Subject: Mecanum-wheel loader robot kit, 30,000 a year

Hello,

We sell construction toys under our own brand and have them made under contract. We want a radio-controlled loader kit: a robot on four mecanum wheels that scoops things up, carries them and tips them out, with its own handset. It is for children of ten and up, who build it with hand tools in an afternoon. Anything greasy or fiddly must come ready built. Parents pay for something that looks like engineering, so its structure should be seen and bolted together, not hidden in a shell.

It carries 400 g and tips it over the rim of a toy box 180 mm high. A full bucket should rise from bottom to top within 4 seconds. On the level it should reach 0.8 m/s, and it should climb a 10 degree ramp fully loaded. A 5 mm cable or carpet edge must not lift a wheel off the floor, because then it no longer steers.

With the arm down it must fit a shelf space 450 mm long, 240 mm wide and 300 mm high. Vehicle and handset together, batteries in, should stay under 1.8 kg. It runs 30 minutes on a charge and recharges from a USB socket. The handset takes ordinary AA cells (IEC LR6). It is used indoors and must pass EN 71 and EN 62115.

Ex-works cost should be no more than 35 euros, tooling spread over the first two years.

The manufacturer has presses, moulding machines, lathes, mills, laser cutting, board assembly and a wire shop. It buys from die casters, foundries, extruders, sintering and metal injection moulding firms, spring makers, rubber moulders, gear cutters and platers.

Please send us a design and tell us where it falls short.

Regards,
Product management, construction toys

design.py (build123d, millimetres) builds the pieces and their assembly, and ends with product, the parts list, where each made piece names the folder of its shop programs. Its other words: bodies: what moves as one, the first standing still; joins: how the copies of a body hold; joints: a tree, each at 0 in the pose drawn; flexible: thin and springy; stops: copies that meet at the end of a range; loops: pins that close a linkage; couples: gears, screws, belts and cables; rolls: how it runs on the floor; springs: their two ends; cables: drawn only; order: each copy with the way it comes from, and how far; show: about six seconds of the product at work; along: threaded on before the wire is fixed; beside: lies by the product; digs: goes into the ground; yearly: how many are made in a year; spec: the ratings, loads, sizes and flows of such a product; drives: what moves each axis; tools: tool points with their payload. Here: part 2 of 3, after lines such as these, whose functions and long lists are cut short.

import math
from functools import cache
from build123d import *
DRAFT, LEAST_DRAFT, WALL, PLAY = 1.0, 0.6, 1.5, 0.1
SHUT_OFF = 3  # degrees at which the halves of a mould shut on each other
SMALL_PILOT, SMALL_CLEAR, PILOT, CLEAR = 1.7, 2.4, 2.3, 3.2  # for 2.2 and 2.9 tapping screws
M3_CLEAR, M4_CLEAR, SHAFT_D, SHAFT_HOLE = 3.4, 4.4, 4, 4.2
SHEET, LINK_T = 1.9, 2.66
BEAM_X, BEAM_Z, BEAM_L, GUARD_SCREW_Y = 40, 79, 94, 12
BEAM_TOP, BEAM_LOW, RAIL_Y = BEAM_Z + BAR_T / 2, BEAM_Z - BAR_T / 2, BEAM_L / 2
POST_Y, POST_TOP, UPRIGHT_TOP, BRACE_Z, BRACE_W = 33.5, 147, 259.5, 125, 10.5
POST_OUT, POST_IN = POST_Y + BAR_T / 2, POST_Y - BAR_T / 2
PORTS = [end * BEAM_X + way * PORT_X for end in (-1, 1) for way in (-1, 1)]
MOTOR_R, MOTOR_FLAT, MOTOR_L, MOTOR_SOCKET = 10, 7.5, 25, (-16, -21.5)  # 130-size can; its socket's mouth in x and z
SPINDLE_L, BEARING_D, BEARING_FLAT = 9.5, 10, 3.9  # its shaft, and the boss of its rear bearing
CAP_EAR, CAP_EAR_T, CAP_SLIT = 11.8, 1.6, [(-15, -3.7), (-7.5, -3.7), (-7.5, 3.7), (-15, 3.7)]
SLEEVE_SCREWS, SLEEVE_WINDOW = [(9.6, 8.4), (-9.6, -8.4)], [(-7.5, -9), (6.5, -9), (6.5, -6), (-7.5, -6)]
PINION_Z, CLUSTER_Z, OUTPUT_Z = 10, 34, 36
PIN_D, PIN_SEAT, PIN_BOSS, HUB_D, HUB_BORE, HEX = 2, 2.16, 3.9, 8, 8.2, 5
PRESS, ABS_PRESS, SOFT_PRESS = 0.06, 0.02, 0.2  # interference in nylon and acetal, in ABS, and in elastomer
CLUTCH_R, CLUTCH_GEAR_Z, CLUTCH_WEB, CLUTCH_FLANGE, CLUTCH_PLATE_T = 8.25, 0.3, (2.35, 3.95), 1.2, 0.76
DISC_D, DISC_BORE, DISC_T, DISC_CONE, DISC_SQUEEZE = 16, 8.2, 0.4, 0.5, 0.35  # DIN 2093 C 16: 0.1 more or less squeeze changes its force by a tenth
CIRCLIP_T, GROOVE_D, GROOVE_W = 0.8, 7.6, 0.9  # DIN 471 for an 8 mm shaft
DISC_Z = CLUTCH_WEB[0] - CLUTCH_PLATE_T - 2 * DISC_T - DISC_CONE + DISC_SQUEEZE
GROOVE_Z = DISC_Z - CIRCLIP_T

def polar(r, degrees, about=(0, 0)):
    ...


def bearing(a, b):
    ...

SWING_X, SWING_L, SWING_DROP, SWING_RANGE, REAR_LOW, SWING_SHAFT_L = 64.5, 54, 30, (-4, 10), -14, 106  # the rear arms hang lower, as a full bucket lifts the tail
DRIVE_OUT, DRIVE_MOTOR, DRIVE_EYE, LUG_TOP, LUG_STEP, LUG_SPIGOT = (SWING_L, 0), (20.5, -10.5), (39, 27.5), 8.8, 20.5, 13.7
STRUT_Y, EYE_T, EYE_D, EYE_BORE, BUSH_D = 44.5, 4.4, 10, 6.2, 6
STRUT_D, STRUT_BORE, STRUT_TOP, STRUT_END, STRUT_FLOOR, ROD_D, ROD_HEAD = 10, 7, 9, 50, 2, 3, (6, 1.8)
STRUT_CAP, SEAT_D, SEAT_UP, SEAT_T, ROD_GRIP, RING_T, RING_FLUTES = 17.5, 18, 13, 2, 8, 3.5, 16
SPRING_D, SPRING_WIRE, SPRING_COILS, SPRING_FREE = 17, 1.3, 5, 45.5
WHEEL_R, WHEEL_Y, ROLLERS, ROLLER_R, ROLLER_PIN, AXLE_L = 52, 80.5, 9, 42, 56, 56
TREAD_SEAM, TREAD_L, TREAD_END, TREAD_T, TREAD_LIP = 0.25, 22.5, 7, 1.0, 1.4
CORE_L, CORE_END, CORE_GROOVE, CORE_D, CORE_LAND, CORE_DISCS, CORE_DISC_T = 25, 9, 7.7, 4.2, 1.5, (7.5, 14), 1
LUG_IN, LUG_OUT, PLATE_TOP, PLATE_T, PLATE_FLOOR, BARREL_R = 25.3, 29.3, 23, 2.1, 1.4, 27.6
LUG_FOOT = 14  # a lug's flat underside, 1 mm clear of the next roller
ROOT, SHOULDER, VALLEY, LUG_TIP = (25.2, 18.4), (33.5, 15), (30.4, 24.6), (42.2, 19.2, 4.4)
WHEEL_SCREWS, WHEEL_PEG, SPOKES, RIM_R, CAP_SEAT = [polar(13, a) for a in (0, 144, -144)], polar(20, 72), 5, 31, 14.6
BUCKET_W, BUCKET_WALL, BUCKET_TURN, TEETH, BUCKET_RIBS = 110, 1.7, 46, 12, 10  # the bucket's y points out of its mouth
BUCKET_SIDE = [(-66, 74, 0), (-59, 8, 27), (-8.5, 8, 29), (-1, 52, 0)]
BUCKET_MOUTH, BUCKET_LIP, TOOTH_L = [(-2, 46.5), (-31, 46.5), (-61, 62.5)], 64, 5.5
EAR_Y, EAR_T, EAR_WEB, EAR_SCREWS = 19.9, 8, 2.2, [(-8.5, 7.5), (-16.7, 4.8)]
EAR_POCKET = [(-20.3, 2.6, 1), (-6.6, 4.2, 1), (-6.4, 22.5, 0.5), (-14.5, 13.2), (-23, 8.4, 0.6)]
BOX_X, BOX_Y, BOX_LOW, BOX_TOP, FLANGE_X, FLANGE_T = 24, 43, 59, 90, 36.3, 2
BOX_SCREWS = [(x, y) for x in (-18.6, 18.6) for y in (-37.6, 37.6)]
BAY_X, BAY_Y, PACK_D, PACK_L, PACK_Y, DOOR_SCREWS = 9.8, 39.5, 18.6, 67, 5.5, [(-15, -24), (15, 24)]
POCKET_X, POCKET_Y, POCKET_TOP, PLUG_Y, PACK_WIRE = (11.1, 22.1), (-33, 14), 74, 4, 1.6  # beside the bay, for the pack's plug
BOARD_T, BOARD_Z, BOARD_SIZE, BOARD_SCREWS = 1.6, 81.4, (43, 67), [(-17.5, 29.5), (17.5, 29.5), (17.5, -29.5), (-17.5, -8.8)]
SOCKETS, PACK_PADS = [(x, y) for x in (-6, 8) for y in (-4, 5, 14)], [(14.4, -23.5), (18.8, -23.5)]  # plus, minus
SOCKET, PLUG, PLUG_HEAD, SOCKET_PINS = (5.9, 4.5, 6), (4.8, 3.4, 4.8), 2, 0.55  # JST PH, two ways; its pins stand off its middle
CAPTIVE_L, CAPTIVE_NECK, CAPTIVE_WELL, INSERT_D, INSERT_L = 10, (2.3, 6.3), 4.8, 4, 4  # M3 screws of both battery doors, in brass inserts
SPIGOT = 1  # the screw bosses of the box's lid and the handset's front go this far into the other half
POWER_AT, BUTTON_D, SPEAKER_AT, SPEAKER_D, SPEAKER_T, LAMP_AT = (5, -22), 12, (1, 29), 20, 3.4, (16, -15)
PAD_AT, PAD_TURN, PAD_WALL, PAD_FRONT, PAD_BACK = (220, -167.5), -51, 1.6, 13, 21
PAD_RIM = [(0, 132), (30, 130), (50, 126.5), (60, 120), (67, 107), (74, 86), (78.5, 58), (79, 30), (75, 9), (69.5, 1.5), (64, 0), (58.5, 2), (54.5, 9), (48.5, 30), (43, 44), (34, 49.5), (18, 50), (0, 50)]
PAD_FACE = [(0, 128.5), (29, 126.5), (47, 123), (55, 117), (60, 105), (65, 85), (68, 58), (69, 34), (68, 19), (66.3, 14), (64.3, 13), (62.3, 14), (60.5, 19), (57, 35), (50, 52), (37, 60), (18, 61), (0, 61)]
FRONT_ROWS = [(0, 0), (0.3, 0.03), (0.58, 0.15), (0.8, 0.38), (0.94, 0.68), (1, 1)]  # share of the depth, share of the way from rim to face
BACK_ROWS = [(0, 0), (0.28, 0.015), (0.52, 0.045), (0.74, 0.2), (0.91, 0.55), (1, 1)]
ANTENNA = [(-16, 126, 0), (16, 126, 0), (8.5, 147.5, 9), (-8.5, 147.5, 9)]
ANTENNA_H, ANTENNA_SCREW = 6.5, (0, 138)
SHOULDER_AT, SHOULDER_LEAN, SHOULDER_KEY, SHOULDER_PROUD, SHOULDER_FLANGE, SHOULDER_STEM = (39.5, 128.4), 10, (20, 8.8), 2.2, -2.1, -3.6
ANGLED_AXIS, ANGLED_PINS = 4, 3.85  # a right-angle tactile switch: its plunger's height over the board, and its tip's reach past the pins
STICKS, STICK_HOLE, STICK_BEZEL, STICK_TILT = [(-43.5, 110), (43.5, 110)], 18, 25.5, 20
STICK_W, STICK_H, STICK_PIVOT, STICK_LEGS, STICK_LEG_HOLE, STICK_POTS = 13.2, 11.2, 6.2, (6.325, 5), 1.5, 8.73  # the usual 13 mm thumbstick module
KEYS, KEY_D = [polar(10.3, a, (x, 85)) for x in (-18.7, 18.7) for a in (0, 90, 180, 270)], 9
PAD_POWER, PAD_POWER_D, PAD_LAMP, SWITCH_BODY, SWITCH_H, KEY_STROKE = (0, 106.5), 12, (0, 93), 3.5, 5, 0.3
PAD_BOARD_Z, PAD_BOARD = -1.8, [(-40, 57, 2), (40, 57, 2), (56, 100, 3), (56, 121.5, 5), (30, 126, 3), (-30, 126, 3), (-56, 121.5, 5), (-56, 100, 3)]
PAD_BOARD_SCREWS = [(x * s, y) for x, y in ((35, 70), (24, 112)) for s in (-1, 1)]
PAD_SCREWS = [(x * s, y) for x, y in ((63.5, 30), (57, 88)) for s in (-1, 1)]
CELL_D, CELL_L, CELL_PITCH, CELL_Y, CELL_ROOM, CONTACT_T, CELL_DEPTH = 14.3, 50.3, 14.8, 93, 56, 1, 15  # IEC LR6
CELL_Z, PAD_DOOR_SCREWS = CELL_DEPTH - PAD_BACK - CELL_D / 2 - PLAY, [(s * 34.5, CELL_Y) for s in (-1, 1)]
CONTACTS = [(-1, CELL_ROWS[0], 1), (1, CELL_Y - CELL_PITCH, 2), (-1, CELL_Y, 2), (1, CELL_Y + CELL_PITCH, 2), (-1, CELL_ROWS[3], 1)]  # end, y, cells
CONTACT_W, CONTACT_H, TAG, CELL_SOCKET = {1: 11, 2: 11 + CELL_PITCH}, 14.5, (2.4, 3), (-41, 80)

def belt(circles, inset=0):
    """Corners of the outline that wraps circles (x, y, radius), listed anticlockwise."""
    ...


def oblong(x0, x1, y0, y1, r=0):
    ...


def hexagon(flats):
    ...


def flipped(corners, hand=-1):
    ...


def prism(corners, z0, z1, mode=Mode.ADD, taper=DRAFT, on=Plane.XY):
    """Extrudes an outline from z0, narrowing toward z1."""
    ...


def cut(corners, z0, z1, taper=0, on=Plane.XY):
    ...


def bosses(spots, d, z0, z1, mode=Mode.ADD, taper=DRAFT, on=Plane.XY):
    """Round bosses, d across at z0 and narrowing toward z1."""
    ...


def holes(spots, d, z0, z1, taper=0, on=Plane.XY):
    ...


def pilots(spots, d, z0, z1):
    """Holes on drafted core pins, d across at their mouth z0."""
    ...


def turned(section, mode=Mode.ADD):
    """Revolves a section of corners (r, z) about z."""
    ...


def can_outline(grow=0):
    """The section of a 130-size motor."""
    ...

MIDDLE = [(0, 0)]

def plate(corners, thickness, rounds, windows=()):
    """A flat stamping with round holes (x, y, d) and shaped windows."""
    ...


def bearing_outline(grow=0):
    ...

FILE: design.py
def bucket_body(inset):
    """The bucket's block, or the room in it, running out past the mouth."""
    (ax, ay, _), (bx, by, br), (cx, cy, cr), (dx, dy, _) = BUCKET_SIDE
    side = [(ax + inset, ay + inset), (bx + inset * 0.88, by + inset, br - inset), (cx - inset * 0.85, cy + inset, cr - inset), (dx - inset * 0.85, dy + inset), (dx - inset * 0.85, ay + inset)]
    half = BUCKET_W / 2 - inset
    with BuildPart() as part:
        prism(side, -BUCKET_W, BUCKET_W, taper=0)
        prism(oblong(-90, 20, -half, half), -ay - 5, 0, Mode.INTERSECT, on=Plane.XZ)
    return part.part


def bucket_mouth():
    """All that lies beyond the hollow curve of the bucket's rim."""
    first, last = BUCKET_MOUTH[0], BUCKET_MOUTH[2]
    rim = [last, (last[0] - 2, BUCKET_LIP), (-110, BUCKET_LIP), (-110, 120), (40, 120), (40, first[1]), first]
    return Face(Wire([Edge.make_three_point_arc(*BUCKET_MOUTH), *(Edge.make_line(p, q) for p, q in zip(rim, rim[1:]))]))


FLOOR_SLOPE = (BUCKET_SIDE[1][0] - BUCKET_SIDE[0][0]) / (BUCKET_SIDE[0][1] - BUCKET_SIDE[1][1])


def bucket_floor(y, inset=0):
    return BUCKET_SIDE[1][0] - (y - BUCKET_SIDE[1][1]) * FLOOR_SLOPE + inset


def bucket_rib():
    with BuildPart() as part:
        prism([(bucket_floor(y, inset), y) for y, inset in ((56, 1), (48, 3.2), (22, 3.2), (26, 1.4), (32, 1))], -2, 2, taper=0)
        prism(oblong(-70, -50, -0.85, 0.85), -20, -58, Mode.INTERSECT, LEAST_DRAFT, Plane.XZ)
    return part.part


def make_bucket():
    ear = [(-27, 12), (-21, 0.5, 3), (-5, 2.5, 3), (-4.4, 34), (-12, 34)]
    lip, pitch = bucket_floor(BUCKET_LIP), (BUCKET_W - 6) / (TEETH - 1)
    with BuildPart() as part:
        add(bucket_body(0))
        extrude(bucket_mouth(), BUCKET_W, both=True, mode=Mode.SUBTRACT)
        for s in (-1, 1):
            with BuildPart():
                prism(ear, -BUCKET_W, BUCKET_W, taper=0)
                prism(oblong(-40, 10, s * (EAR_Y - 0.05), s * (EAR_Y + EAR_T + 0.2)), -36, 1, Mode.INTERSECT, 0.55, Plane.XZ)
                cut(EAR_POCKET, s * (EAR_Y + EAR_T + 1), s * (EAR_Y + EAR_WEB), taper=LEAST_DRAFT)
                bosses(EAR_SCREWS, 5.8, s * (EAR_Y + 1), s * (EAR_Y + EAR_T))
                pilots(EAR_SCREWS, PILOT + 0.05, s * (EAR_Y + EAR_T), s * (EAR_Y - 1))
        add(bucket_body(BUCKET_WALL), mode=Mode.SUBTRACT)
        for k in range(TEETH):
            z = (k - (TEETH - 1) / 2) * pitch
            prism(oblong(lip + 0.02, lip + BUCKET_WALL + 0.1, z - 2.4, z + 2.4), -BUCKET_LIP, -BUCKET_LIP - TOOTH_L, taper=4, on=Plane.XZ)
        with Locations(*((0, 0, (k - (BUCKET_RIBS - 1) / 2) * pitch) for k in range(BUCKET_RIBS))):
            add(bucket_rib())
    return part.part


# ======== Strut

AXLE_X, AXLE_Z = polar(SWING_L, -SWING_DROP, (SWING_X, BEAM_Z))
STRUT_FOOT, FOOT_LOW, FOOT_HIGH, REAR_FOOT_LOW = (polar(math.hypot(*DRIVE_EYE), bearing((0, 0), DRIVE_EYE) - SWING_DROP + swing, (SWING_X, BEAM_Z)) for swing in (0, *SWING_RANGE, REAR_LOW))
STRUT_HEAD = (PORTS[3], BRACE_Z)
STRUT_L = math.dist(STRUT_HEAD, STRUT_FOOT)
STRUT_SAG, STRUT_STROKE = math.dist(STRUT_HEAD, FOOT_LOW) - STRUT_L, STRUT_L - math.dist(STRUT_HEAD, FOOT_HIGH)
FOOT_TOP, ROD_TOP = STRUT_L - STRUT_END - STRUT_STROKE, STRUT_END - STRUT_FLOOR - STRUT_SAG
SPRING_L = STRUT_L - SEAT_UP - STRUT_CAP - RING_T
ROD_L = STRUT_L - ROD_TOP - FOOT_TOP + ROD_GRIP
REAR_SAG = math.dist(STRUT_HEAD, REAR_FOOT_LOW) - STRUT_L
REAR_ROD_TOP, REAR_ROD_L = ROD_TOP + STRUT_SAG - REAR_SAG, ROD_L + REAR_SAG - STRUT_SAG


def eye(root):
    """A ring about y at the origin, on a neck that widens toward z = root."""
    with BuildPart() as part:
        prism(belt([(0, 0, EYE_D / 2 - 0.1), (0, root, EYE_D / 2 + 0.2)]), -5, 5, taper=0, on=Plane.XZ)
        prism(oblong(-9, 9, -EYE_T / 2, EYE_T / 2), root, -math.copysign(EYE_D, root), Mode.INTERSECT, LEAST_DRAFT)
        holes(MIDDLE, EYE_BORE, -5, 5, on=Plane.XZ)
    return part.part


def make_strut_cap():
    with BuildPart() as part:
        add(eye(WALL - STRUT_TOP))
        bosses(MIDDLE, STRUT_D + 3, -STRUT_CAP, WALL - STRUT_TOP)
        pilots(MIDDLE, STRUT_D + 0.06, -STRUT_CAP, -STRUT_TOP)
    return part.part


def make_strut_body():
    with BuildPart() as part:
        for end in (-STRUT_TOP, -STRUT_END):
            bosses(MIDDLE, STRUT_D, -STRUT_CAP, end, taper=LEAST_DRAFT)
        holes(MIDDLE, STRUT_BORE + 0.3, -STRUT_TOP, STRUT_FLOOR - STRUT_END, taper=LEAST_DRAFT)
        holes(MIDDLE, ROD_D + 0.15, 0, -STRUT_END)
    return part.part


def make_preload_ring():
    """The spring's upper seat, a fluted collar; it is glued onto the strut's body, against the cap."""
    bore, rim, pilot = (STRUT_D + PLAY) / 2, SEAT_D / 2, SPRING_D / 2 - SPRING_WIRE - 0.3
    with BuildPart() as part:
        turned([(bore, 0), (rim + 0.2, 0), (rim + 0.15, -RING_T), (pilot, -RING_T), (pilot - 0.1, -RING_T - 2), (bore + 0.06, -RING_T - 2)])
        holes([polar(rim + 0.5, 360 * (k + 0.5) / RING_FLUTES) for k in range(RING_FLUTES)], 2, -RING_T, 0, taper=DRAFT)
    return part.part


def make_strut_foot():
    pilot = SPRING_D / 2 - SPRING_WIRE - 0.3
    with BuildPart() as part:
        add(eye(SEAT_UP - SEAT_T))
        turned([(0, SEAT_UP - SEAT_T), (SEAT_D / 2, SEAT_UP - SEAT_T), (SEAT_D / 2, SEAT_UP), (pilot, SEAT_UP), (pilot - 0.1, SEAT_UP + 1.8), (pilot - 1.3, SEAT_UP + 1.8),
                (pilot - 1.4, SEAT_UP), (3.3, SEAT_UP), (3.2, FOOT_TOP), (0, FOOT_TOP)])
        holes(MIDDLE, ROD_D - ABS_PRESS, FOOT_TOP, FOOT_TOP - ROD_GRIP)
    return part.part


def strut_rod(length):
    section = [(0, -length), (ROD_D / 2 - 0.3, -length), (ROD_D / 2, 0.3 - length), (ROD_D / 2, 0), (ROD_HEAD[0] / 2, 0), (ROD_HEAD[0] / 2, ROD_HEAD[1] - 0.3), (ROD_HEAD[0] / 2 - 0.3, ROD_HEAD[1]), (0, ROD_HEAD[1])]
    with BuildPart() as part:
        turned(section)
    return part.part


def make_strut_rod():
    return strut_rod(ROD_L)


def make_rear_strut_rod():
    return strut_rod(REAR_ROD_L)


def make_strut_spring():
    """Its envelope as it carries the empty vehicle: 1.3 N/mm and 4 N; 1.4 N with the wheel hanging, and 11 N at full stroke."""
    with BuildPart() as part:
        turned(oblong(SPRING_D / 2 - SPRING_WIRE, SPRING_D / 2, 0, SPRING_L))
    return part.part


def make_rear_strut_spring():
    """The same envelope with twice the coils: 0.65 N/mm and 4 N; slack with the wheel hanging, and 7.5 N at full stroke."""
    return make_strut_spring()


BUSH_TOP = STRUT_Y + EYE_T / 2 + PLAY
BUSH_COLLARS = {"front": STRUT_Y - EYE_T / 2 - PLAY - POST_OUT, "rear": STRUT_Y - EYE_T / 2 - PLAY - POST_OUT - SHEET}


def strut_bush(collar):
    with BuildPart() as part:
        bosses(MIDDLE, 8, 0, -collar)
        bosses(MIDDLE, BUSH_D, 0, EYE_T + 2 * PLAY, taper=0)
        holes(MIDDLE, SHAFT_D + PLAY, -collar, 2 * EYE_T)
    return part.part


def make_front_bush():
    return strut_bush(BUSH_COLLARS["front"])


def make_rear_bush():
    return strut_bush(BUSH_COLLARS["rear"])


# ======== Mecanum wheel

PITCH = 360 / ROLLERS


def spun(point, degrees):
    return polar(math.hypot(*point[:2]), bearing((0, 0), point) + degrees)


def along_roller(s):
    """The plane square to the first roller of a left-hand wheel, s from its middle."""
    return Plane(origin=(ROLLER_R, s / math.sqrt(2), s / math.sqrt(2)), x_dir=(1, 0, 0), z_dir=(0, 1, 1))


def star_outline():
    return [spun(p, k * PITCH) for k in range(ROLLERS) for p in (SHOULDER, ROOT)]


def skirt_facet():
    """The sloping triangle from the valley behind a tooth up to its shoulder."""
    return Face(Wire.make_polygon([(*spun(ROOT, -PITCH), PLATE_TOP), (*spun(VALLEY, -PITCH), LUG_OUT * math.sqrt(2) - VALLEY[1]), (*SHOULDER, PLATE_TOP)]))


def lug_outline(grow=0):
    x, y, r = LUG_TIP
    return [(22.4, SHOULDER[1]), SHOULDER, (x + r + grow, y - r - grow, r), (x + r + grow, y + r + grow - 0.3, r), (VALLEY[0] - 0.5, VALLEY[1] + 0.5 + grow), (ROOT[0] - 0.7, ROOT[1] + 0.4), (19.2, 19)]


def pin_slot():
    """The end of a roller's pin lies in a slot that opens along the axle, so the two plates trap the pin."""
    end, r = ROLLER_PIN / 2 + PLAY / 2, PIN_D / 2 + PLAY / 2
    corner = lambda s, w: ((s + w) / math.sqrt(2), (s - w) / math.sqrt(2))
    with BuildPart() as part:
        prism([corner(LUG_IN - 1, -r), corner(end, -r), corner(end, r), (corner(end, r)[0] + 0.15, 8), (corner(LUG_IN - 1, -r)[0], 8)], ROLLER_R - 2, ROLLER_R + 2, taper=0, on=Plane.YZ)
        prism(oblong(ROLLER_R - r - 0.13, ROLLER_R + r + 0.13, 0, 30), 8, PLATE_TOP, Mode.INTERSECT, LEAST_DRAFT)
    return part.part


def wheel_tooth():
    """A lug square to the roller; a funnel leads the pin's end into its slot. The next roller runs under its flat foot."""
    with BuildPart() as part:
        prism(lug_outline(), PLATE_TOP, LUG_FOOT)
        prism(oblong(-40, 40, -40, 40), 0, LUG_OUT - LUG_IN, Mode.INTERSECT, 0, along_roller(LUG_IN))
        add(pin_slot(), mode=Mode.SUBTRACT)
        cut(oblong(-2.1, 2.1, 0.9, 5), 0, 0.8, taper=48, on=along_roller(LUG_IN))
        extrude(skirt_facet(), PLATE_T, dir=(0, 0, -1))
    return part.part


def wheel_plate(hand):
    """Two of one hand, back to back, make a wheel."""
    with BuildPart() as part:
        prism(star_outline(), PLATE_TOP, PLATE_TOP - PLATE_T, taper=0)
        with PolarLocations(0, ROLLERS):
            add(wheel_tooth())
        bosses(MIDDLE, 2 * BARREL_R, PLATE_TOP - PLATE_T, 0)
        holes(MIDDLE, 2 * (BARREL_R - 1.2), PLATE_TOP, PLATE_FLOOR, taper=DRAFT)
        bosses(MIDDLE, 8.6, PLATE_FLOOR, 7)
        bosses([WHEEL_PEG], 3, 0, -PLATE_FLOOR, taper=0)
        holes(flipped([WHEEL_PEG]), 3 + PLAY, 0, PLATE_FLOOR)
        holes(WHEEL_SCREWS, CLEAR, 0, PLATE_FLOOR)
        cut(hexagon(HEX + 0.2), 7, 0, taper=LEAST_DRAFT)
        if hand < 0:
            mirror(about=Plane.XZ, mode=Mode.REPLACE)
    return part.part


def make_left_wheel_plate():
    return wheel_plate(1)


def make_right_wheel_plate():
    return wheel_plate(-1)


DISH = [(5.2, PLATE_TOP - 3.5), (24.6, PLATE_TOP - 0.5)]


def make_wheel_cap():
    """Rim and five twin spokes; its posts take the screws that close the wheel, its hub the axle's end."""
    (r0, z0), (r1, z1), top = *DISH, PLATE_TOP + 2
    window = [(8.2, -1.3, 0.8), (21.8, -7.4, 1.2), (23.2, 0, 20), (21.8, 7.4, 1.2), (8.2, 1.3, 0.8)]
    with BuildPart() as part:
        turned([(0, CAP_SEAT - 5), (4.2, CAP_SEAT - 5), (4.3, CAP_SEAT), (r0 - 0.1, CAP_SEAT), (r0, z0 - WALL), (r1, z1 - WALL), (r1 + 0.1, z1 - 4), (BARREL_R - 1.5, z1 - 4), (BARREL_R - 1.4, PLATE_TOP),
                (RIM_R, PLATE_TOP), (RIM_R - 0.1, top - 0.5, 0.8), (28.6, top - 0.5), (28.3, top - 0.9), (28, top, 0.4), (r1 + 0.7, top, 0.8), (r1, z1), (r0, z0), (r0 - 0.1, z0 + 1), (3.5, z0 + 1), (3.4, CAP_SEAT + 1.8), (0, CAP_SEAT + 1.8)])
        bosses(WHEEL_SCREWS, 5.4, z0 + 0.3, PLATE_FLOOR, taper=LEAST_DRAFT)
        for k in range(SPOKES):
            spoke = Plane.XY.rotated((0, 0, 360 * k / SPOKES))
            cut(window, CAP_SEAT, top, on=spoke.rotated((0, 0, 180 / SPOKES)))
            cut([(16.8, -0.7, 0.4), (23, -1.9, 0.6), (23, 1.9, 0.6), (16.8, 0.7, 0.4)], CAP_SEAT, top, on=spoke)
            for s in (-1, 1):
                extrude(spoke * Face(Wire.make_polygon([(7, s * 1, z0 - 0.3), (r1 + 0.3, s * 3, z1 - 0.5), (r1 + 0.3, s * 4.4, z1 - 0.5), (7, s * 2.3, z0 - 0.3)])), 1.7, dir=(0, 0, 1))
        pilots(WHEEL_SCREWS, PILOT, PLATE_FLOOR, z0 - 1)
        holes(MIDDLE, CLEAR, 0, top)
        cut(hexagon(HEX + 0.15), CAP_SEAT - 5, CAP_SEAT, taper=LEAST_DRAFT)
    return part.part


CROWN = WHEEL_R - ROLLER_R


def tread_radius(s):
    """The barrel is an arc that keeps the wheel's outline round."""
    r = (TREAD_L ** 2 + (CROWN - TREAD_END) ** 2) / (2 * (CROWN - TREAD_END))
    return CROWN - r + math.sqrt(r * r - s * s)


def make_roller_tread():
    """Half a barrel; two are pushed onto a core from its ends and leave a seam in the middle. The lip snaps over the core's collar into a groove."""
    start, inner, bore = TREAD_SEAM, TREAD_L - TREAD_LIP, (CORE_GROOVE - SOFT_PRESS) / 2
    with BuildPart() as part:
        with BuildSketch(Plane.XZ):
            with BuildLine():
                ThreePointArc(*((tread_radius(s), s) for s in (start, TREAD_L / 2, TREAD_L)))
                ThreePointArc(*((tread_radius(s) - TREAD_T, s) for s in (start, TREAD_L / 2, inner)))
                Line((tread_radius(start), start), (tread_radius(start) - TREAD_T, start))
                Polyline((TREAD_END, TREAD_L), (bore, TREAD_L), (bore, inner), (tread_radius(inner) - TREAD_T, inner))
            make_face()
        revolve(axis=Axis.Z)
    return part.part


def make_roller_core():
    """A spindle whose discs carry the tread. Each lip lies between the last disc and the collar, which take the drive along the roller. The inside is."""
    under, lip, t = lambda s: (tread_radius(s) - TREAD_T, s), TREAD_L - TREAD_LIP, CORE_DISC_T
    half = [under(CORE_LAND), (CORE_D / 2, CORE_LAND + 0.15)]
    for s in CORE_DISCS:
        half += [(CORE_D / 2, s - t / 2 - 0.15), under(s - t / 2), under(s + t / 2), (CORE_D / 2, s + t / 2 + 0.15)]
    half += [(CORE_D / 2, lip - t - 0.15), under(lip - t), under(lip - 0.05), (CORE_GROOVE / 2, lip), (CORE_GROOVE / 2, TREAD_L),
             (CORE_END / 2, TREAD_L + 0.02), (CORE_END / 2, CORE_L - 0.9), (CORE_END / 2 - 0.8, CORE_L - 0.05), (PIN_D / 2 + PLAY, CORE_L)]
    with BuildPart() as part:
        turned(flipped(half[::-1]) + half)
    return part.part


# ======== Control box

PACK_Z = BOX_LOW + PACK_D / 2 + PLAY
BAY_TOP = BOX_LOW + PACK_D + 2 * PLAY
LID_UNDER, BOARD_TOP = BOX_TOP - WALL, BOARD_Z + BOARD_T


def box_outline(inset=0):
    return oblong(inset - BOX_X, BOX_X - inset, inset - BOX_Y, BOX_Y - inset, 3 - inset)


def bay_outline(grow=0):
    return oblong(-BAY_X - grow, BAY_X + grow, -BAY_Y - grow, BAY_Y + grow, 1 + grow)


FENCE = PACK_Y - PACK_L / 2 - PLAY / 2


def plug_pocket(grow=0):
    return oblong(POCKET_X[0] - grow, POCKET_X[1] + grow, POCKET_Y[0] - grow, POCKET_Y[1] + grow, 0.5 + grow)


def lead_notch(grow=0):
    return oblong(BAY_X - 2, POCKET_X[0] + 2, POCKET_Y[0] + 0.4 - grow, POCKET_Y[0] + 6 + grow)


def door_bosses(spots, face, inside):
    bosses(spots, 9.4, inside, face + CAPTIVE_WELL + 1.3)
    bosses(spots, 2 * INSERT_D, inside, face + CAPTIVE_WELL + INSERT_L + 2.2)


def door_holes(spots, face):
    """A well in which the door's screw backs out against its clip, and the seat of its insert."""
    holes(spots, 6.8, face, face + CAPTIVE_WELL, taper=DRAFT)
    holes(spots, INSERT_D, face, face + CAPTIVE_WELL + INSERT_L + 1)


def spigot_seats(spots, rim):
    holes(spots, 4.9, rim, rim - SPIGOT, taper=8)


def make_box_base():
    """Hangs under the cross beams. The battery's bay opens downward."""
    seat, well, (x, y) = BEAM_LOW - FLANGE_T, BEAM_LOW - FLANGE_T - SPIGOT, (sum(POCKET_X) / 2, PACK_PADS[0][1])
    with BuildPart() as part:
        prism(box_outline(), BEAM_LOW, BOX_LOW)
        for s in (-1, 1):
            prism(oblong(-FLANGE_X, FLANGE_X, s * (POST_Y - 11), s * (POST_Y + 5.5), 3), BEAM_LOW, seat, taper=0)
        cut(box_outline(WALL), BEAM_LOW, BOX_LOW + WALL, taper=DRAFT)
        prism(bay_outline(1.3), BOX_LOW + WALL, BAY_TOP + 1.3, taper=LEAST_DRAFT)
        prism(plug_pocket(1.3), BOX_LOW + WALL, POCKET_TOP + 1.3, taper=LEAST_DRAFT)
        prism(oblong(-BAY_X - 1.4, BAY_X + 1.4, -BOX_Y + 0.8, BOX_Y - 0.8), BOX_LOW + WALL, BEAM_LOW, taper=LEAST_DRAFT)
        bosses(BOX_SCREWS, 8.6, BOX_LOW + WALL, BEAM_LOW)
        door_bosses(DOOR_SCREWS, BOX_LOW, BOX_LOW + WALL)
        cut(bay_outline(), BOX_LOW, BAY_TOP, taper=LEAST_DRAFT)
        cut(plug_pocket(), BOX_LOW, POCKET_TOP, taper=LEAST_DRAFT)
        cut(lead_notch(), BOX_LOW, PACK_Z, taper=LEAST_DRAFT)
        cut(oblong(x - 3.8, x + 3.8, y - 5.6, y + 5.6, 0.5), POCKET_TOP, BEAM_LOW)
        prism(oblong(-BAY_X - 0.5, BAY_X + 0.5, FENCE - 1.05, FENCE), BAY_TOP, PACK_Z + 4, taper=LEAST_DRAFT)
        holes(BOX_SCREWS, 5.4, BOX_LOW, well, taper=DRAFT)
        holes(BOX_SCREWS, SMALL_CLEAR, well, BEAM_LOW)
        spigot_seats(BOX_SCREWS, BEAM_LOW)
        door_holes(DOOR_SCREWS, BOX_LOW)
        holes([(x, s * POST_Y) for x in PORTS[1:3] for s in (-1, 1)], M4_CLEAR + 0.2, seat, BEAM_LOW)
    return part.part


GRILLE = [SPEAKER_AT, *(polar(r, 360 * k / n, SPEAKER_AT) for r, n in ((3.8, 6), (7.4, 12)) for k in range(n))]


def make_box_lid():
    with BuildPart() as part:
        prism(box_outline(), BEAM_LOW, BOX_TOP)
        fillet(part.edges().group_by(Axis.Z)[-1], 1)
        cut(box_outline(WALL), BEAM_LOW, LID_UNDER, taper=DRAFT)
        bosses(BOX_SCREWS, 4.8, LID_UNDER, BEAM_LOW - SPIGOT, taper=LEAST_DRAFT)
        bosses(BOARD_SCREWS, 4.6, LID_UNDER, BOARD_TOP)
        bosses([SPEAKER_AT], SPEAKER_D + 2.4, LID_UNDER, LID_UNDER - 2.5)
        holes([SPEAKER_AT], SPEAKER_D + PLAY, LID_UNDER - 2.5, LID_UNDER)
        pilots(BOX_SCREWS, SMALL_PILOT, BEAM_LOW - SPIGOT, LID_UNDER - 0.5)
        pilots(BOARD_SCREWS, SMALL_PILOT, BOARD_TOP, LID_UNDER + PLAY)
        holes([*GRILLE, LAMP_AT], 1.6, LID_UNDER, BOX_TOP)
        holes([POWER_AT], BUTTON_D + 0.7, LID_UNDER, BOX_TOP)
        for x, y in SOCKETS:
            cut(oblong(x - SOCKET[0] / 2 - 0.4, x + SOCKET[0] / 2 + 0.4, y - SOCKET[1] / 2 - 0.4, y + SOCKET[1] / 2 + 0.4), LID_UNDER, BOX_TOP)
    return part.part


def make_battery_door():
    with BuildPart() as part:
        prism(bay_outline(2.4), 0, -WALL, taper=0)
        prism(oblong(0.7 - BOX_X, BOX_X - 0.7, POCKET_Y[0] - 1.2, 1.2 - POCKET_Y[0], 3), 0, -WALL, taper=0)
        for s in (-1, 1):
            prism(oblong(s * (BAY_X - 1.5), s * (BAY_X - 0.3), -20, 30), 0, 2)
        holes(DOOR_SCREWS, CLEAR, 0, -WALL)
    return part.part


STEM_D, BUTTON_SEAT, BUTTON_STROKE, KEY_GAP = 2.5, 8, 1.5, 0.4
BUTTON_FOOT = LID_UNDER - BOARD_TOP - KEY_GAP - 1


def make_power_button():
    """Sits on the switch's plunger; its flange under the lid keeps it in."""
    r, bore, foot = BUTTON_D / 2, (STEM_D + PLAY) / 2, BUTTON_FOOT
    with BuildPart() as part:
        turned([(0, BUTTON_SEAT), (bore, BUTTON_SEAT), (bore, BUTTON_SEAT - 1.7), (2.3, BUTTON_SEAT - 1.7), (2.4, BUTTON_SEAT), (r - 1.3, BUTTON_SEAT), (r - 1.2, foot),
                (r + 1, foot), (r + 1, foot + 1), (r, foot + 1), (r - 0.1, BUTTON_SEAT + 1.5, 0.8), (0, BUTTON_SEAT + 1.5)])
    return part.part


def make_control_board():
    w, h = BOARD_SIZE
    return plate(oblong(-w / 2, w / 2, -h / 2, h / 2, 1.5), BOARD_T, [(*p, SMALL_CLEAR) for p in BOARD_SCREWS])


# ======== Handset


def pad_line(half, inset):
    """Half an outline, set in by inset and mirrored."""
    points = [Vector(p) for p in half] + [Vector(-x, y) for x, y in half[-2:0:-1]]
    ways = [((p - points[k - 1]).normalized() + (points[(k + 1) % len(points)] - p).normalized()).normalized() for k, p in enumerate(points)]
    return [p + Vector(t.Y, -t.X) * inset for p, t in zip(points, ways)]


@cache
def pad_body(way, wall=0):
    """The front (1) or back (-1) of the handset as a solid, or the room inside that wall."""
    rim, face, plain = pad_line(PAD_RIM, wall), pad_line(PAD_FACE, wall / 4), pad_line(PAD_RIM, 0)
    depth, rows = (PAD_FRONT, FRONT_ROWS) if way > 0 else (PAD_BACK, BACK_ROWS)
    run = [0]
    for p, q in zip(plain, plain[1:] + plain[:1]):
        run.append(run[-1] + (q - p).length ** 0.75)
    return Solid.make_loft([Wire([Edge.make_spline([p + (q - p) * share + Vector(0, 0, way * deep * (depth - wall)) for p, q in zip(rim, face)], periodic=True, parameters=run)]) for deep, share in rows])


def antenna_room(inset):
    top = ANTENNA[2][1] - inset
    return [(inset - 13.6, 133.2), (13.6 - inset, 133.2), (8.5 - inset * 0.7, top, 9 - inset), (inset * 0.7 - 8.5, top, 9 - inset)]


def make_handset_front():
    under, board = PAD_FRONT - PAD_WALL, PAD_BOARD_Z + BOARD_T
    with BuildPart() as part:
        add(pad_body(1))
        prism(ANTENNA, 0, ANTENNA_H, taper=8)
        bosses(STICKS, STICK_BEZEL, under, PAD_FRONT + 1, taper=8)
        add(pad_body(1, PAD_WALL), mode=Mode.SUBTRACT)
        cut(antenna_room(2), 0, ANTENNA_H - 2.2, taper=8)
        cut([(-7, 133), (7, 133), (4, 144, 4), (-4, 144, 4)], ANTENNA_H, ANTENNA_H - 0.6, taper=10)
        cut([(-18, 127.5), (-13.5, 116.5, 1.5), (13.5, 116.5, 1.5), (18, 127.5)], PAD_FRONT, PAD_FRONT - 0.4, taper=20)
        bosses(PAD_BOARD_SCREWS, 4.8, under + 0.5, board)
        bosses(PAD_SCREWS, 4.9, under + 0.5, -SPIGOT)
        bosses([ANTENNA_SCREW], 4.7, ANTENNA_H - 2, -SPIGOT)
        pilots(PAD_BOARD_SCREWS, SMALL_PILOT, board, under - 0.3)
        pilots(PAD_SCREWS, SMALL_PILOT, -SPIGOT, under - 0.3)
        pilots([ANTENNA_SCREW], SMALL_PILOT, -SPIGOT, ANTENNA_H - 2.2)
        holes(STICKS, STICK_HOLE, under - 1, PAD_FRONT + 2)
        holes(KEYS, KEY_D + 0.4, under - 1, PAD_FRONT + 2)
        holes([PAD_POWER], PAD_POWER_D + 0.4, under - 1, PAD_FRONT + 2)
        holes([PAD_LAMP], 3.2, under - 1, PAD_FRONT + 2)
    return part.part


def cell_bay(grow=0, ends=0):
    x, y = CELL_ROOM / 2 - 1.1 + grow + ends, 2 * CELL_PITCH + 0.3 + grow
    return oblong(-x, x, CELL_Y - y, CELL_Y + y, 0.5 + grow)


def shoulder_plane(side):
    """On the rim at a shoulder key, with y pointing outward."""
    return Plane(Location((side * SHOULDER_AT[0], SHOULDER_AT[1], 0), (0, 0, -side * SHOULDER_LEAN)))


SHOULDER_NOTCH, SHOULDER_DEEP = oblong(-SHOULDER_KEY[0] / 2 - 0.6, SHOULDER_KEY[0] / 2 + 0.6, -3, 3), SHOULDER_KEY[1] + 0.4
PAD_WELL = -SPIGOT - 2

def make_handset_back():
    """Notched for the shoulder keys."""
    under, floor, flare, wells = PAD_WALL - PAD_BACK, CELL_DEPTH - PAD_BACK, 0.13, [*PAD_SCREWS, ANTENNA_SCREW]
    with BuildPart() as part:
        add(pad_body(-1))
        prism(ANTENNA, 0, -ANTENNA_H, taper=8)
        add(pad_body(-1, PAD_WALL), mode=Mode.SUBTRACT)
        cut(antenna_room(2), 0, 2.2 - ANTENNA_H, taper=8)
        for s in (-1, 1):
            cut(SHOULDER_NOTCH, 0, -SHOULDER_DEEP, taper=SHUT_OFF, on=shoulder_plane(s))
        prism(cell_bay(WALL, 2.6), under - 0.5, floor + WALL)
        bosses(PAD_SCREWS, 8, under - 0.5, 0)
        bosses([ANTENNA_SCREW], 7.6, 2 - ANTENNA_H, 0)
        door_bosses(PAD_DOOR_SCREWS, -PAD_BACK, under - 0.5)
        cut(cell_bay(), -PAD_BACK, floor, taper=DRAFT)
        for end, y, cells in CONTACTS:
            half, x = CONTACT_W[cells] / 2, CELL_ROOM / 2
            cut(oblong(end * (x - flare), end * (x + CONTACT_T + flare), y - half - flare, y + half + flare), -PAD_BACK, floor, taper=LEAST_DRAFT)
            cut(oblong(end * (x - 3), end * (x + 0.5), y - half + 1.1, y + half - 1.1), -PAD_BACK, floor, taper=LEAST_DRAFT)
            if cells == 1:
                cut(oblong(end * (x - 0.5), end * (x + CONTACT_T), y - TAG[0] / 2 - 0.3, y + TAG[0] / 2 + 0.3), floor, floor + 2)
        holes(PAD_SCREWS, 5.4, -PAD_BACK, PAD_WELL, taper=DRAFT)
        holes([ANTENNA_SCREW], 4.9, -ANTENNA_H, PAD_WELL, taper=DRAFT)
        holes(wells, SMALL_CLEAR, PAD_WELL, 0)
        spigot_seats(wells, 0)
        door_holes(PAD_DOOR_SCREWS, -PAD_BACK)
    return part.part


def make_handset_door():
    with BuildPart() as part:
        prism(cell_bay(1.2, 2.4), 0, -WALL, taper=0)
        prism(belt([(*p, 5) for p in PAD_DOOR_SCREWS]), 0, -WALL, taper=0)
        for x in (-15, 15):
            prism(oblong(x - 0.6, x + 0.6, CELL_Y - 2 * CELL_PITCH + 0.2, CELL_Y + 2 * CELL_PITCH - 0.2), 0, CELL_DEPTH - CELL_D - 2 * PLAY)
        holes(PAD_DOOR_SCREWS, CLEAR, 0, -WALL)
    return part.part


KEY_H = PAD_FRONT + 2 - PAD_BOARD_Z - BOARD_T
KEY_FLANGE = KEY_H - 2 - PAD_WALL - KEY_GAP


def key(d, foot):
    """Stands on its switch, foot above the board; the flange lies under the handset's face."""
    r, flange = d / 2, KEY_FLANGE
    with BuildPart() as part:
        turned([(0, foot), (1.2, foot), (1.3, KEY_H - 1.4), (r - 1.3, KEY_H - 1.4), (r - 1.2, flange - 1), (r + 0.8, flange - 1), (r + 0.8, flange), (r, flange), (r - 0.1, KEY_H, 1), (0, KEY_H)])
    return part.part


def make_key():
    return key(KEY_D, SWITCH_H)


def make_power_key():
    """Pressed onto the plunger of its latching switch."""
    foot = BUTTON_SEAT - 1.7
    with BuildPart() as part:
        add(key(PAD_POWER_D, BUTTON_SEAT))
        bosses(MIDDLE, 4.9, KEY_H - 1, foot)
        holes(MIDDLE, STEM_D - 2 * ABS_PRESS, foot, BUTTON_SEAT)
    return part.part


def shoulder_outline(grow=0):
    x, y = (side / 2 + grow for side in SHOULDER_KEY)
    return oblong(-x, x, -y, y, 1.8 + grow)


def make_shoulder_key():
    """Slides along z in its notch; the flange keeps it in, and the rib across it bears on the switch."""
    roof, foot = SHOULDER_PROUD - 1.3, SHOULDER_FLANGE - 1
    with BuildPart() as part:
        prism(shoulder_outline(), SHOULDER_FLANGE, SHOULDER_PROUD)
        fillet(part.edges().group_by(Axis.Z)[-1], 1.2)
        prism(shoulder_outline(1), foot, SHOULDER_FLANGE, taper=0)
        cut(shoulder_outline(-1.2), foot, roof, taper=DRAFT)
        prism(oblong(-0.6, 0.6, 0.9 - SHOULDER_KEY[1] / 2, SHOULDER_KEY[1] / 2 - 0.9), roof, SHOULDER_STEM, taper=LEAST_DRAFT)
    return part.part


LEVER_D, LEVER_H, DOME_R, DOME_SKIRT, STICK_BRIM = 4, 4.5, 10.2, 58, 5.6
DOME_TOP = STICK_PIVOT + DOME_R


def make_stick_cap():
    """A mushroom with a dished top, pressed onto the stick's lever."""
    brim, bore = STICK_BRIM, (LEVER_D - SOFT_PRESS) / 2
    with BuildPart() as part:
        turned([(0, brim + 2.2), (5.5, brim + 2.6), (7, brim + 3.6, 1), (8.5, brim + 2.4, 0.8), (8.6, brim), (7.4, brim), (7.3, brim + 1), (3.4, brim + 0.8), (3.3, 0),
                (bore, 0), (bore, LEVER_H), (1.4, LEVER_H), (1.3, brim + 0.6), (0, brim + 0.6)])
    return part.part


def make_handset_board():
    legs = [(x + u * STICK_LEGS[0], y + v * STICK_LEGS[1], STICK_LEG_HOLE) for x, y in STICKS for u in SIDES for v in SIDES]
    return plate(PAD_BOARD, BOARD_T, [*legs, *((*p, SMALL_CLEAR) for p in PAD_BOARD_SCREWS)])


# ======== Bought parts

HEADS = {"ISO7380": {4: (7.6, 2.2)}, "ISO4762": {3: (5.5, 3)}, "ISO7045": {3: (5.6, 2.4)}, "TAPPING": {2.2: (4.2, 1.8), 2.9: (5.5, 2.4)}}


def make_screw(kind, d, length):
    wide, high = HEADS[kind][d]
    point, tip = (0.8 * d, 0.1 * d) if kind == "TAPPING" else (0.12 * d, 0.38 * d)
    with BuildPart() as part:
        turned([(0, -length), (tip, -length), (d / 2, point - length), (d / 2, 0), (wide / 2, 0), (wide / 2, high * (0.8 if kind == "ISO7380" else 1), 0.3 if kind == "ISO4762" else high * 0.6), (wide * 0.2, high), (0, high)])
        if kind in ("ISO7380", "ISO4762"):
            cut(hexagon(2.5), high, high / 3)
        else:
            cut(oblong(-0.45 * d, 0.45 * d, -0.1 * d, 0.1 * d), high, high / 2)
            cut(oblong(-0.1 * d, 0.1 * d, -0.45 * d, 0.45 * d), high, high / 2)
    return part.part


def make_lock_nut(d):
    flats, body, high = {3: (5.5, 2.4, 4), 4: (7, 3.2, 5)}[d]
    with BuildPart() as part:
        prism(hexagon(flats), 0, body, taper=0)
        bosses(MIDDLE, flats * 0.94, body, high, taper=15)
        holes(MIDDLE, d, 0, high)
    return part.part


WASHER_T = 0.5


def make_washer():
    with BuildPart() as part:
        turned(oblong(1.6, 3.5, 0, WASHER_T))
    return part.part


def make_pin(length):
    with BuildPart() as part:
        bosses(MIDDLE, PIN_D, 0, length, taper=0)
        chamfer(part.edges().filter_by(GeomType.CIRCLE), 0.2)
    return part.part


def make_r_clip():
    """The straight leg lies on x through the shaft; the wavy one springs over it."""
    with BuildPart() as part:
        with BuildLine() as wire:
            FilletPolyline((-5, 0), (13.5, 0), (13.5, 5.4), (8.5, 5.4), (4.4, 1.2), (0, 3.05), (-3, 1.4), (-5, 2.2), radius=2.2)
        with BuildSketch(Plane.YZ.offset(-5)):
            Circle(0.5)
        sweep(path=wire.wire())
    return part.part


def make_disc_spring():
    """Its inner edge stands on z = 0."""
    rise = DISC_CONE - DISC_SQUEEZE + 0.1
    with BuildPart() as part:
        turned([(DISC_BORE / 2, -0.1), (DISC_D / 2, rise), (DISC_D / 2, rise + DISC_T), (DISC_BORE / 2, DISC_T - 0.1)])
    return part.part


def make_circlip():
    lugs = [(s * 2, 5.6) for s in (-1, 1)]
    with BuildPart() as part:
        bosses([(0, -0.3)], GROOVE_D + 2.4, 0, CIRCLIP_T, taper=0)
        bosses(lugs, 2.8, 0, CIRCLIP_T, taper=0)
        prism(oblong(-3.2, 3.2, 2, lugs[0][1]), 0, CIRCLIP_T, taper=0)
        holes(MIDDLE, GROOVE_D, 0, CIRCLIP_T)
        holes(lugs, 1.2, 0, CIRCLIP_T)
        cut(oblong(-0.7, 0.7, 0, 8), 0, CIRCLIP_T)
    return part.part


def make_captive_screw():
    """Necked between head and thread, where the clip that keeps it in the door slides."""
    neck, long = CAPTIVE_NECK
    with BuildPart() as part:
        add(make_screw("ISO7045", 3, CAPTIVE_L))
        turned(oblong(neck / 2, 2, -long, 0), Mode.SUBTRACT)
    return part.part


def make_e_clip():
    with BuildPart() as part:
        turned(oblong(CAPTIVE_NECK[0] / 2, 3, 0, 0.6))
        cut([(0, -0.97), (0.9, -0.97), (3, -1.5), (3, 1.5), (0.9, 0.97), (0, 0.97)], 0, 0.6)
    return part.part


def make_insert():
    with BuildPart() as part:
        turned(oblong(1.5, INSERT_D / 2, -INSERT_L, 0))
    return part.part


def make_motor():
    x, z = MOTOR_SOCKET
    with BuildPart() as part:
        prism(can_outline(), 0, -MOTOR_L, taper=0)
        bosses(MIDDLE, 6, 0, 1.6, taper=0)
        prism(bearing_outline(), -MOTOR_L, -MOTOR_L - 2, taper=0)
        prism(oblong(x, 1 - MOTOR_R, -SOCKET[1] / 2, SOCKET[1] / 2), z - SOCKET[0] / 2, z + SOCKET[0] / 2, taper=0)
        cut(oblong(x, x + PLUG[2], -PLUG[1] / 2, PLUG[1] / 2), z - PLUG[0] / 2, z + PLUG[0] / 2)
        holes(MIDDLE, PIN_D + 0.06, -MOTOR_L - 2, 2)
    return part.part


def make_motor_shaft():
    with BuildPart() as part:
        bosses(MIDDLE, PIN_D, -MOTOR_L - 2, SPINDLE_L, taper=0)
        chamfer(part.edges().sort_by(Axis.Z)[-1], 0.3)
    return part.part


def block(size):
    return oblong(-size[0] / 2, size[0] / 2, -size[1] / 2, size[1] / 2)


def make_socket(size, plug):
    with BuildPart() as part:
        prism(block(size), 0, size[2], taper=0)
        cut(block(plug), size[2], size[2] - plug[2])
    return part.part


def make_plug(socket, size, head):
    with BuildPart() as part:
        prism(block([side + 0.04 for side in size]), 0, -size[2], taper=0)
        prism(block((socket[0] - 0.2, socket[1] - 0.2)), 0, head, taper=0)
    return part.part


def make_battery():
    with BuildPart() as part:
        Cylinder(PACK_D / 2, PACK_L)
        fillet(part.edges().filter_by(GeomType.CIRCLE), 1)
    return part.part


def make_speaker():
    with BuildPart() as part:
        turned([(0, -0.6), (SPEAKER_D / 2 - 1.2, -0.6), (SPEAKER_D / 2 - 1.2, 0), (SPEAKER_D / 2, 0), (SPEAKER_D / 2, -2), (5, -2.4), (5, -SPEAKER_T), (0, -SPEAKER_T)])
    return part.part


def make_switch(side, high, stem):
    with BuildPart() as part:
        prism(block((side, side)), 0, high, taper=0)
        holes(MIDDLE, stem + 0.06, 1, high)
    return part.part


def make_plunger(stem, stroke, top):
    with BuildPart() as part:
        bosses(MIDDLE, stem, 1 + stroke, top, taper=0)
        chamfer(part.edges().sort_by(Axis.Z)[-1], 0.2)
    return part.part


def make_angled_switch():
    """Its plunger lies along z, and the board is toward +y."""
    with BuildPart() as part:
        prism(oblong(-3.7, 3.7, -3.1, ANGLED_AXIS), 0, SWITCH_BODY, taper=0)
        holes(MIDDLE, 3.5 + 0.06, 1, SWITCH_BODY)
    return part.part


def make_stick_base():
    """The frame, with a potentiometer toward +x and another toward -y."""
    deck = STICK_PIVOT + 1.5
    with BuildPart() as part:
        prism(block((STICK_W, STICK_W)), 0, deck, taper=0)
        bosses(MIDDLE, STICK_W - 0.2, deck, STICK_H, taper=15)
        for turn in (0, -90):
            prism(oblong(STICK_W / 2, STICK_POTS + 1.2, -4.7, 4.7), 0, deck, taper=0, on=Plane.XY.rotated((0, 0, turn)))
        turned([(0, STICK_PIVOT - 3.5), (3.5, STICK_PIVOT - 3.5, 3.5), (3.5, STICK_PIVOT + 1.8), (4.4, STICK_H), (0, STICK_H)], Mode.SUBTRACT)
    return part.part


def make_stick_lever():
    """With the dome that closes the hole in the handset's face."""
    with BuildPart() as part:
        with Locations((0, 0, STICK_PIVOT)):
            Sphere(DOME_R)
            Sphere(DOME_R - 1, mode=Mode.SUBTRACT)
        turned([(0, STICK_PIVOT), polar(2 * DOME_R, 90 - DOME_SKIRT, (0, STICK_PIVOT)), (0, STICK_PIVOT + 2 * DOME_R)], Mode.INTERSECT)
        bosses(MIDDLE, LEVER_D, STICK_PIVOT, DOME_TOP + LEVER_H, taper=0)
        with Locations((0, 0, STICK_PIVOT)):
            Sphere(3.45)
    return part.part


def make_lamp():
    high = PAD_FRONT + 1 - PAD_BOARD_Z - BOARD_T
    with BuildPart() as part:
        turned([(0, 0), (2, 0), (2, high - 5), (1.5, high - 5), (1.5, high, 1.4), (0, high)])
    return part.part


def make_cell():
    with BuildPart() as part:
        turned([(0, 0), (CELL_D / 2, 0, 0.4), (CELL_D / 2, CELL_L - 1.2, 0.4), (2.55, CELL_L - 1.2), (2.55, CELL_L), (0, CELL_L)])
    return part.part


PIP = 1.3


def make_contact(spring, pip):
    """A plate on z = 0 with a conical spring for a minus pole at x = spring and a pip for a plus pole at x = pip. A plate for one cell has a solder tag."""
    cells = 2 - [spring, pip].count(None)
    half, top = CONTACT_W[cells] / 2, CONTACT_H - CELL_D / 2 - PLAY
    with BuildPart() as part:
        prism(oblong(-half, half, top - CONTACT_H, top), 0, -CONTACT_T, taper=0)
        if cells == 1:
            prism(oblong(-TAG[0] / 2, TAG[0] / 2, top, top + TAG[1]), 0, -0.5, taper=0)
        if spring is not None:
            bosses([(spring, 0)], 8, 0, CELL_ROOM - CELL_L - PIP, taper=20)
        if pip is not None:
            bosses([(pip, 0)], 6, 0, PIP, taper=20)
    return part.part


# ======== Where each copy lies, what it moves with, and how it goes in

places, bodies, joins, joints, couples, loops, stops, springs, drives, cables, tyres, plugs = {}, {"frame": []}, [], [], [], [], [], [], [], [], [], {}
X, Y, Z, AXLE_AXIS, SIDES = (1, 0, 0), (0, 1, 0), (0, 0, 1), (0, -1, 0), (-1, 1)
OVER, AXLE_SCREW = Rot(180, 0, 0), "Axle screw, locking patch"


def put(piece, body, at):
    places.setdefault(piece, []).append(at)
    bodies.setdefault(body, []).append(f"{piece}-{len(places[piece])}")
    return bodies[body][-1]


def point(at, *local):
    return [round(v, 4) for v in (at * Pos(*local)).position]


def way(at, local=Z, sign=1):
    return [round(sign * v, 6) for v in (at * Pos(*local)).position - at.position]


def across(x, y, z, out):
    """A frame whose z points along y (out = 1) or -y (-1), and whose y points up."""
    return Plane(origin=(x, y, z), x_dir=(-out, 0, 0), z_dir=(0, out, 0)).location


def step(copies, origin=None, travel=25):
    copies = [copies] if isinstance(copies, str) else list(copies)
    return {"put": copies, "from": list(origin), "travel": travel} if origin else {"put": copies}


def group(name, *steps):
    return {"group": name, "steps": list(steps)}


def fit(piece, body, at, travel=25):
    """Puts a copy that comes in against its own z, as a screw does."""
    return step(put(piece, body, at), way(at), travel)


def joined(copy, other, how):
    joins.append([copy, other, how])
    return copy


def hinge(name, on, at, axis=AXLE_AXIS, **words):
    joints.append({"name": name, "type": "hinge", "on": on, "moves": name, "at": point(at, 0, 0, 0), "axis": list(axis), **words})
    return name


def meshed(centre, angle, teeth, other, other_teeth):
    """The angle of the gear at other whose teeth fall into those of the gear at centre."""
    line = bearing(centre, other)
    return line + 180 + 180 / other_teeth - (angle - line) * teeth / other_teeth


PLASTIC_TRAIN, STEEL_TRAIN = ("Final cluster", "Cluster gear"), ("Steel final cluster", "Steel cluster", "Cluster gear", "Cluster gear")


def clusters(name, body, at, wheel, seats, pieces):
    """Cluster gears on seats (centre, z), from the output wheel (joint, copy, centre, angle, teeth) back toward the motor."""
    gears = []
    for k, (centre, z) in enumerate(seats):
        joint, copy, last, angle, teeth = wheel
        angle = meshed(last, angle, teeth, centre, PINION_Z)
        own = hinge(f"{name} gear {k + 1}", body, at * Pos(*centre, z))
        gears.append(put(pieces[k], own, at * Pos(*centre, z) * Rot(Z=angle)))
        couples.append({"follows": own, "drive": joint, "ratio": -teeth / PINION_Z, "between": [gears[-1], copy]})
        wheel = own, gears[-1], centre, angle, CLUSTER_Z
    return gears[::-1], wheel


def motor(name, body, at, wheel, piece, seat, ratio, axis, **rating):
    """A motor with its pinion or worm, and the plug of its lead; returns its can with the shaft, and its pinion or worm."""
    rotor = hinge(f"{name} rotor", body, at, axis)
    can, spindle = put("Motor", body, at), put("Motor shaft", rotor, at)
    gear = joined(put(piece, rotor, seat), spindle, "press")
    couples.append({"follows": rotor, "drive": wheel[0], "ratio": ratio, "between": [gear, wheel[1]]})
    drives.append({"joint": name, "by": [can, spindle], **rating})
    socket = at * Pos(MOTOR_SOCKET[0], 0, MOTOR_SOCKET[1]) * Rot(Y=-90)
    plugs[name] = body, socket, joined(put("Lead plug", body, socket), can, "press")
    return [can, spindle], gear


def capped_motor(name, body, at, wheel, centre, turn, z, cap="Motor cap", **rating):
    """The steps that bring a motor to the floor of a gear case, screw its cap on and press on its pinion."""
    seat = at * Pos(*centre, z) * Rot(Z=meshed(wheel[2], wheel[3], CLUSTER_Z, centre, PINION_Z))
    face, back = at * Pos(*centre) * Rot(Z=turn), way(at, sign=-1)
    unit, pinion = motor(name, body, face, wheel, "Motor pinion", seat, -CLUSTER_Z / PINION_Z, AXLE_AXIS, **rating)
    steps = [step(unit, back), step(put(cap, body, face), back, 40), *(fit("Short case screw", body, face * Pos(0, s * CAP_EAR, -CAP_EAR_T) * OVER) for s in SIDES)]
    if cap == "Motor sleeve":
        steps += [step(put("Motor cover", body, face * Pos(Z=-MOTOR_L)), back), *(fit("Short case screw", body, face * Pos(*p, -MOTOR_L - WALL) * OVER) for p in SLEEVE_SCREWS)]
    return [*steps, step(pinion, way(at)), step(plugs[name][2], way(plugs[name][1]), 6)]


def gear_pins(piece, body, at, spots, z, case):
    return step([joined(put(piece, body, at * Pos(*p, z)), case, "press") for p in spots], way(at))


def clutch(name, at):
    """The stack is pressed together and closed by its circlip. Gear and hub move as one."""
    hub, gear = put("Clutch hub", name, at), put("Clutch gear", name, at)
    stack = [gear, put("Clutch plate", name, at * Pos(Z=CLUTCH_WEB[0] - CLUTCH_PLATE_T)), *(put("Disc spring", name, at * Pos(Z=DISC_Z + k * DISC_T)) for k in (1, 0)),
             joined(put("Circlip", name, at * Pos(Z=GROOVE_Z)), hub, "snap")]
    return gear, [step(hub), *(step(copy, way(at, sign=-1), 16) for copy in stack)]


def end_screw(body, at, travel=12):
    """A washer and a screw on the end of an axle."""
    return [fit("Washer", body, at, 8), fit(AXLE_SCREW, body, at * Pos(Z=WASHER_T), travel)]


def corner_name(end, side):
    return f"{'front' if end < 0 else 'rear'} {'left' if side < 0 else 'right'}"


def lay_wheel(name, at, hand):
    """The first plate lies in a nest whose nine cradles hold the rollers at their angle until the second is screwed on."""
    piece, out = "Left wheel plate" if hand > 0 else "Right wheel plate", way(at)
    rollers, treads = [], []
    for k in range(ROLLERS):
        seat = at * Rot(Z=k * PITCH) * Pos(ROLLER_R, 0, 0) * Rot(X=-45 * hand)
        roller = hinge(f"{name} roller {k + 1}", name, seat, way(seat))
        core = put("Roller core", roller, seat)
        halves = [joined(put("Roller tread", roller, half), core, "snap") for half in (seat, seat * OVER)]
        treads += halves
        rollers.append(group(roller, step(core), step(halves[0], way(seat), 30), step(halves[1], way(seat, sign=-1), 30), fit("Roller pin", name, seat * Pos(Z=-ROLLER_PIN / 2), 60)))
    tyres.append([name, *treads])
    return group(name, step(put(piece, name, at * OVER)), *rollers, step(["@" + r["group"] for r in rollers], out, 55), fit(piece, name, at, 55), fit("Wheel cap", name, at, 30),
                 *(fit("Wheel screw", name, at * Pos(*p, -PLATE_FLOOR) * OVER, 40) for p in WHEEL_SCREWS))


def lay_strut(end, side, arm, lug):
    """The strut of one corner, and the steps that hang it between the frame and the lug."""
    name = corner_name(end, side) + " strut"
    top, foot = (Vector(end * x, side * STRUT_Y, z) for x, z in (STRUT_HEAD, STRUT_FOOT))
    at = Plane(origin=top, x_dir=Vector(Y).cross(top - foot), z_dir=top - foot).location
    up, down, rod_body, low = way(at), way(at, sign=-1), name + " rod", at * Pos(Z=-STRUT_L)
    sag, rod_top, lean, kind = (STRUT_SAG, ROD_TOP, -3, "Strut") if end < 0 else (REAR_SAG, REAR_ROD_TOP, -8, "Rear strut")
    hinge(name, "frame", at, (0, -end, 0), range=[lean, 6])
    joints.append({"name": rod_body, "type": "slide", "on": name, "moves": rod_body, "at": list(foot), "axis": up, "range": [-sag, STRUT_STROKE]})
    loops.append({"between": [rod_body, arm], "at": list(foot), "axis": list(Y)})
    body, rod = put("Strut body", name, at), put(kind + " rod", rod_body, at * Pos(Z=-rod_top))
    cap, ring = joined(put("Strut cap", name, at), body, "glue"), joined(put("Preload ring", name, at * Pos(Z=-STRUT_CAP)), body, "glue")
    spring, shoe = put(kind + " spring", name, low * Pos(Z=SEAT_UP)), joined(put("Strut foot", rod_body, low), rod, "press")
    springs.append({"copy": spring, "from": [name, point(low, 0, 0, SEAT_UP + SPRING_L)], "to": [rod_body, point(low, 0, 0, SEAT_UP)]})
    stops.extend([{"joint": rod_body, "at": -sag, "between": [rod, body]}, {"joint": rod_body, "at": STRUT_STROKE, "between": [shoe, body]}])
    pivot = lambda y, out=side: across(top.X, side * y, top.Z, out)
    return [group(name, step(body), step(rod, up, 60), step(cap, up), step(ring, down, 65), step(spring, down, 65), step(shoe, down)),
            fit("Front bush" if end < 0 else "Rear bush", "frame", pivot(STRUT_Y - EYE_T / 2 - PLAY)), step("@" + name, (0, side, 0)),
            fit("M4 lock nut", "frame", pivot(POST_IN, -side), 6), fit("Strut screw", "frame", pivot(BUSH_TOP), 30),
            fit("Washer", arm, lug * Pos(Z=LUG_SPIGOT)), fit("Lug screw", arm, lug * Pos(Z=LUG_SPIGOT + WASHER_T))]
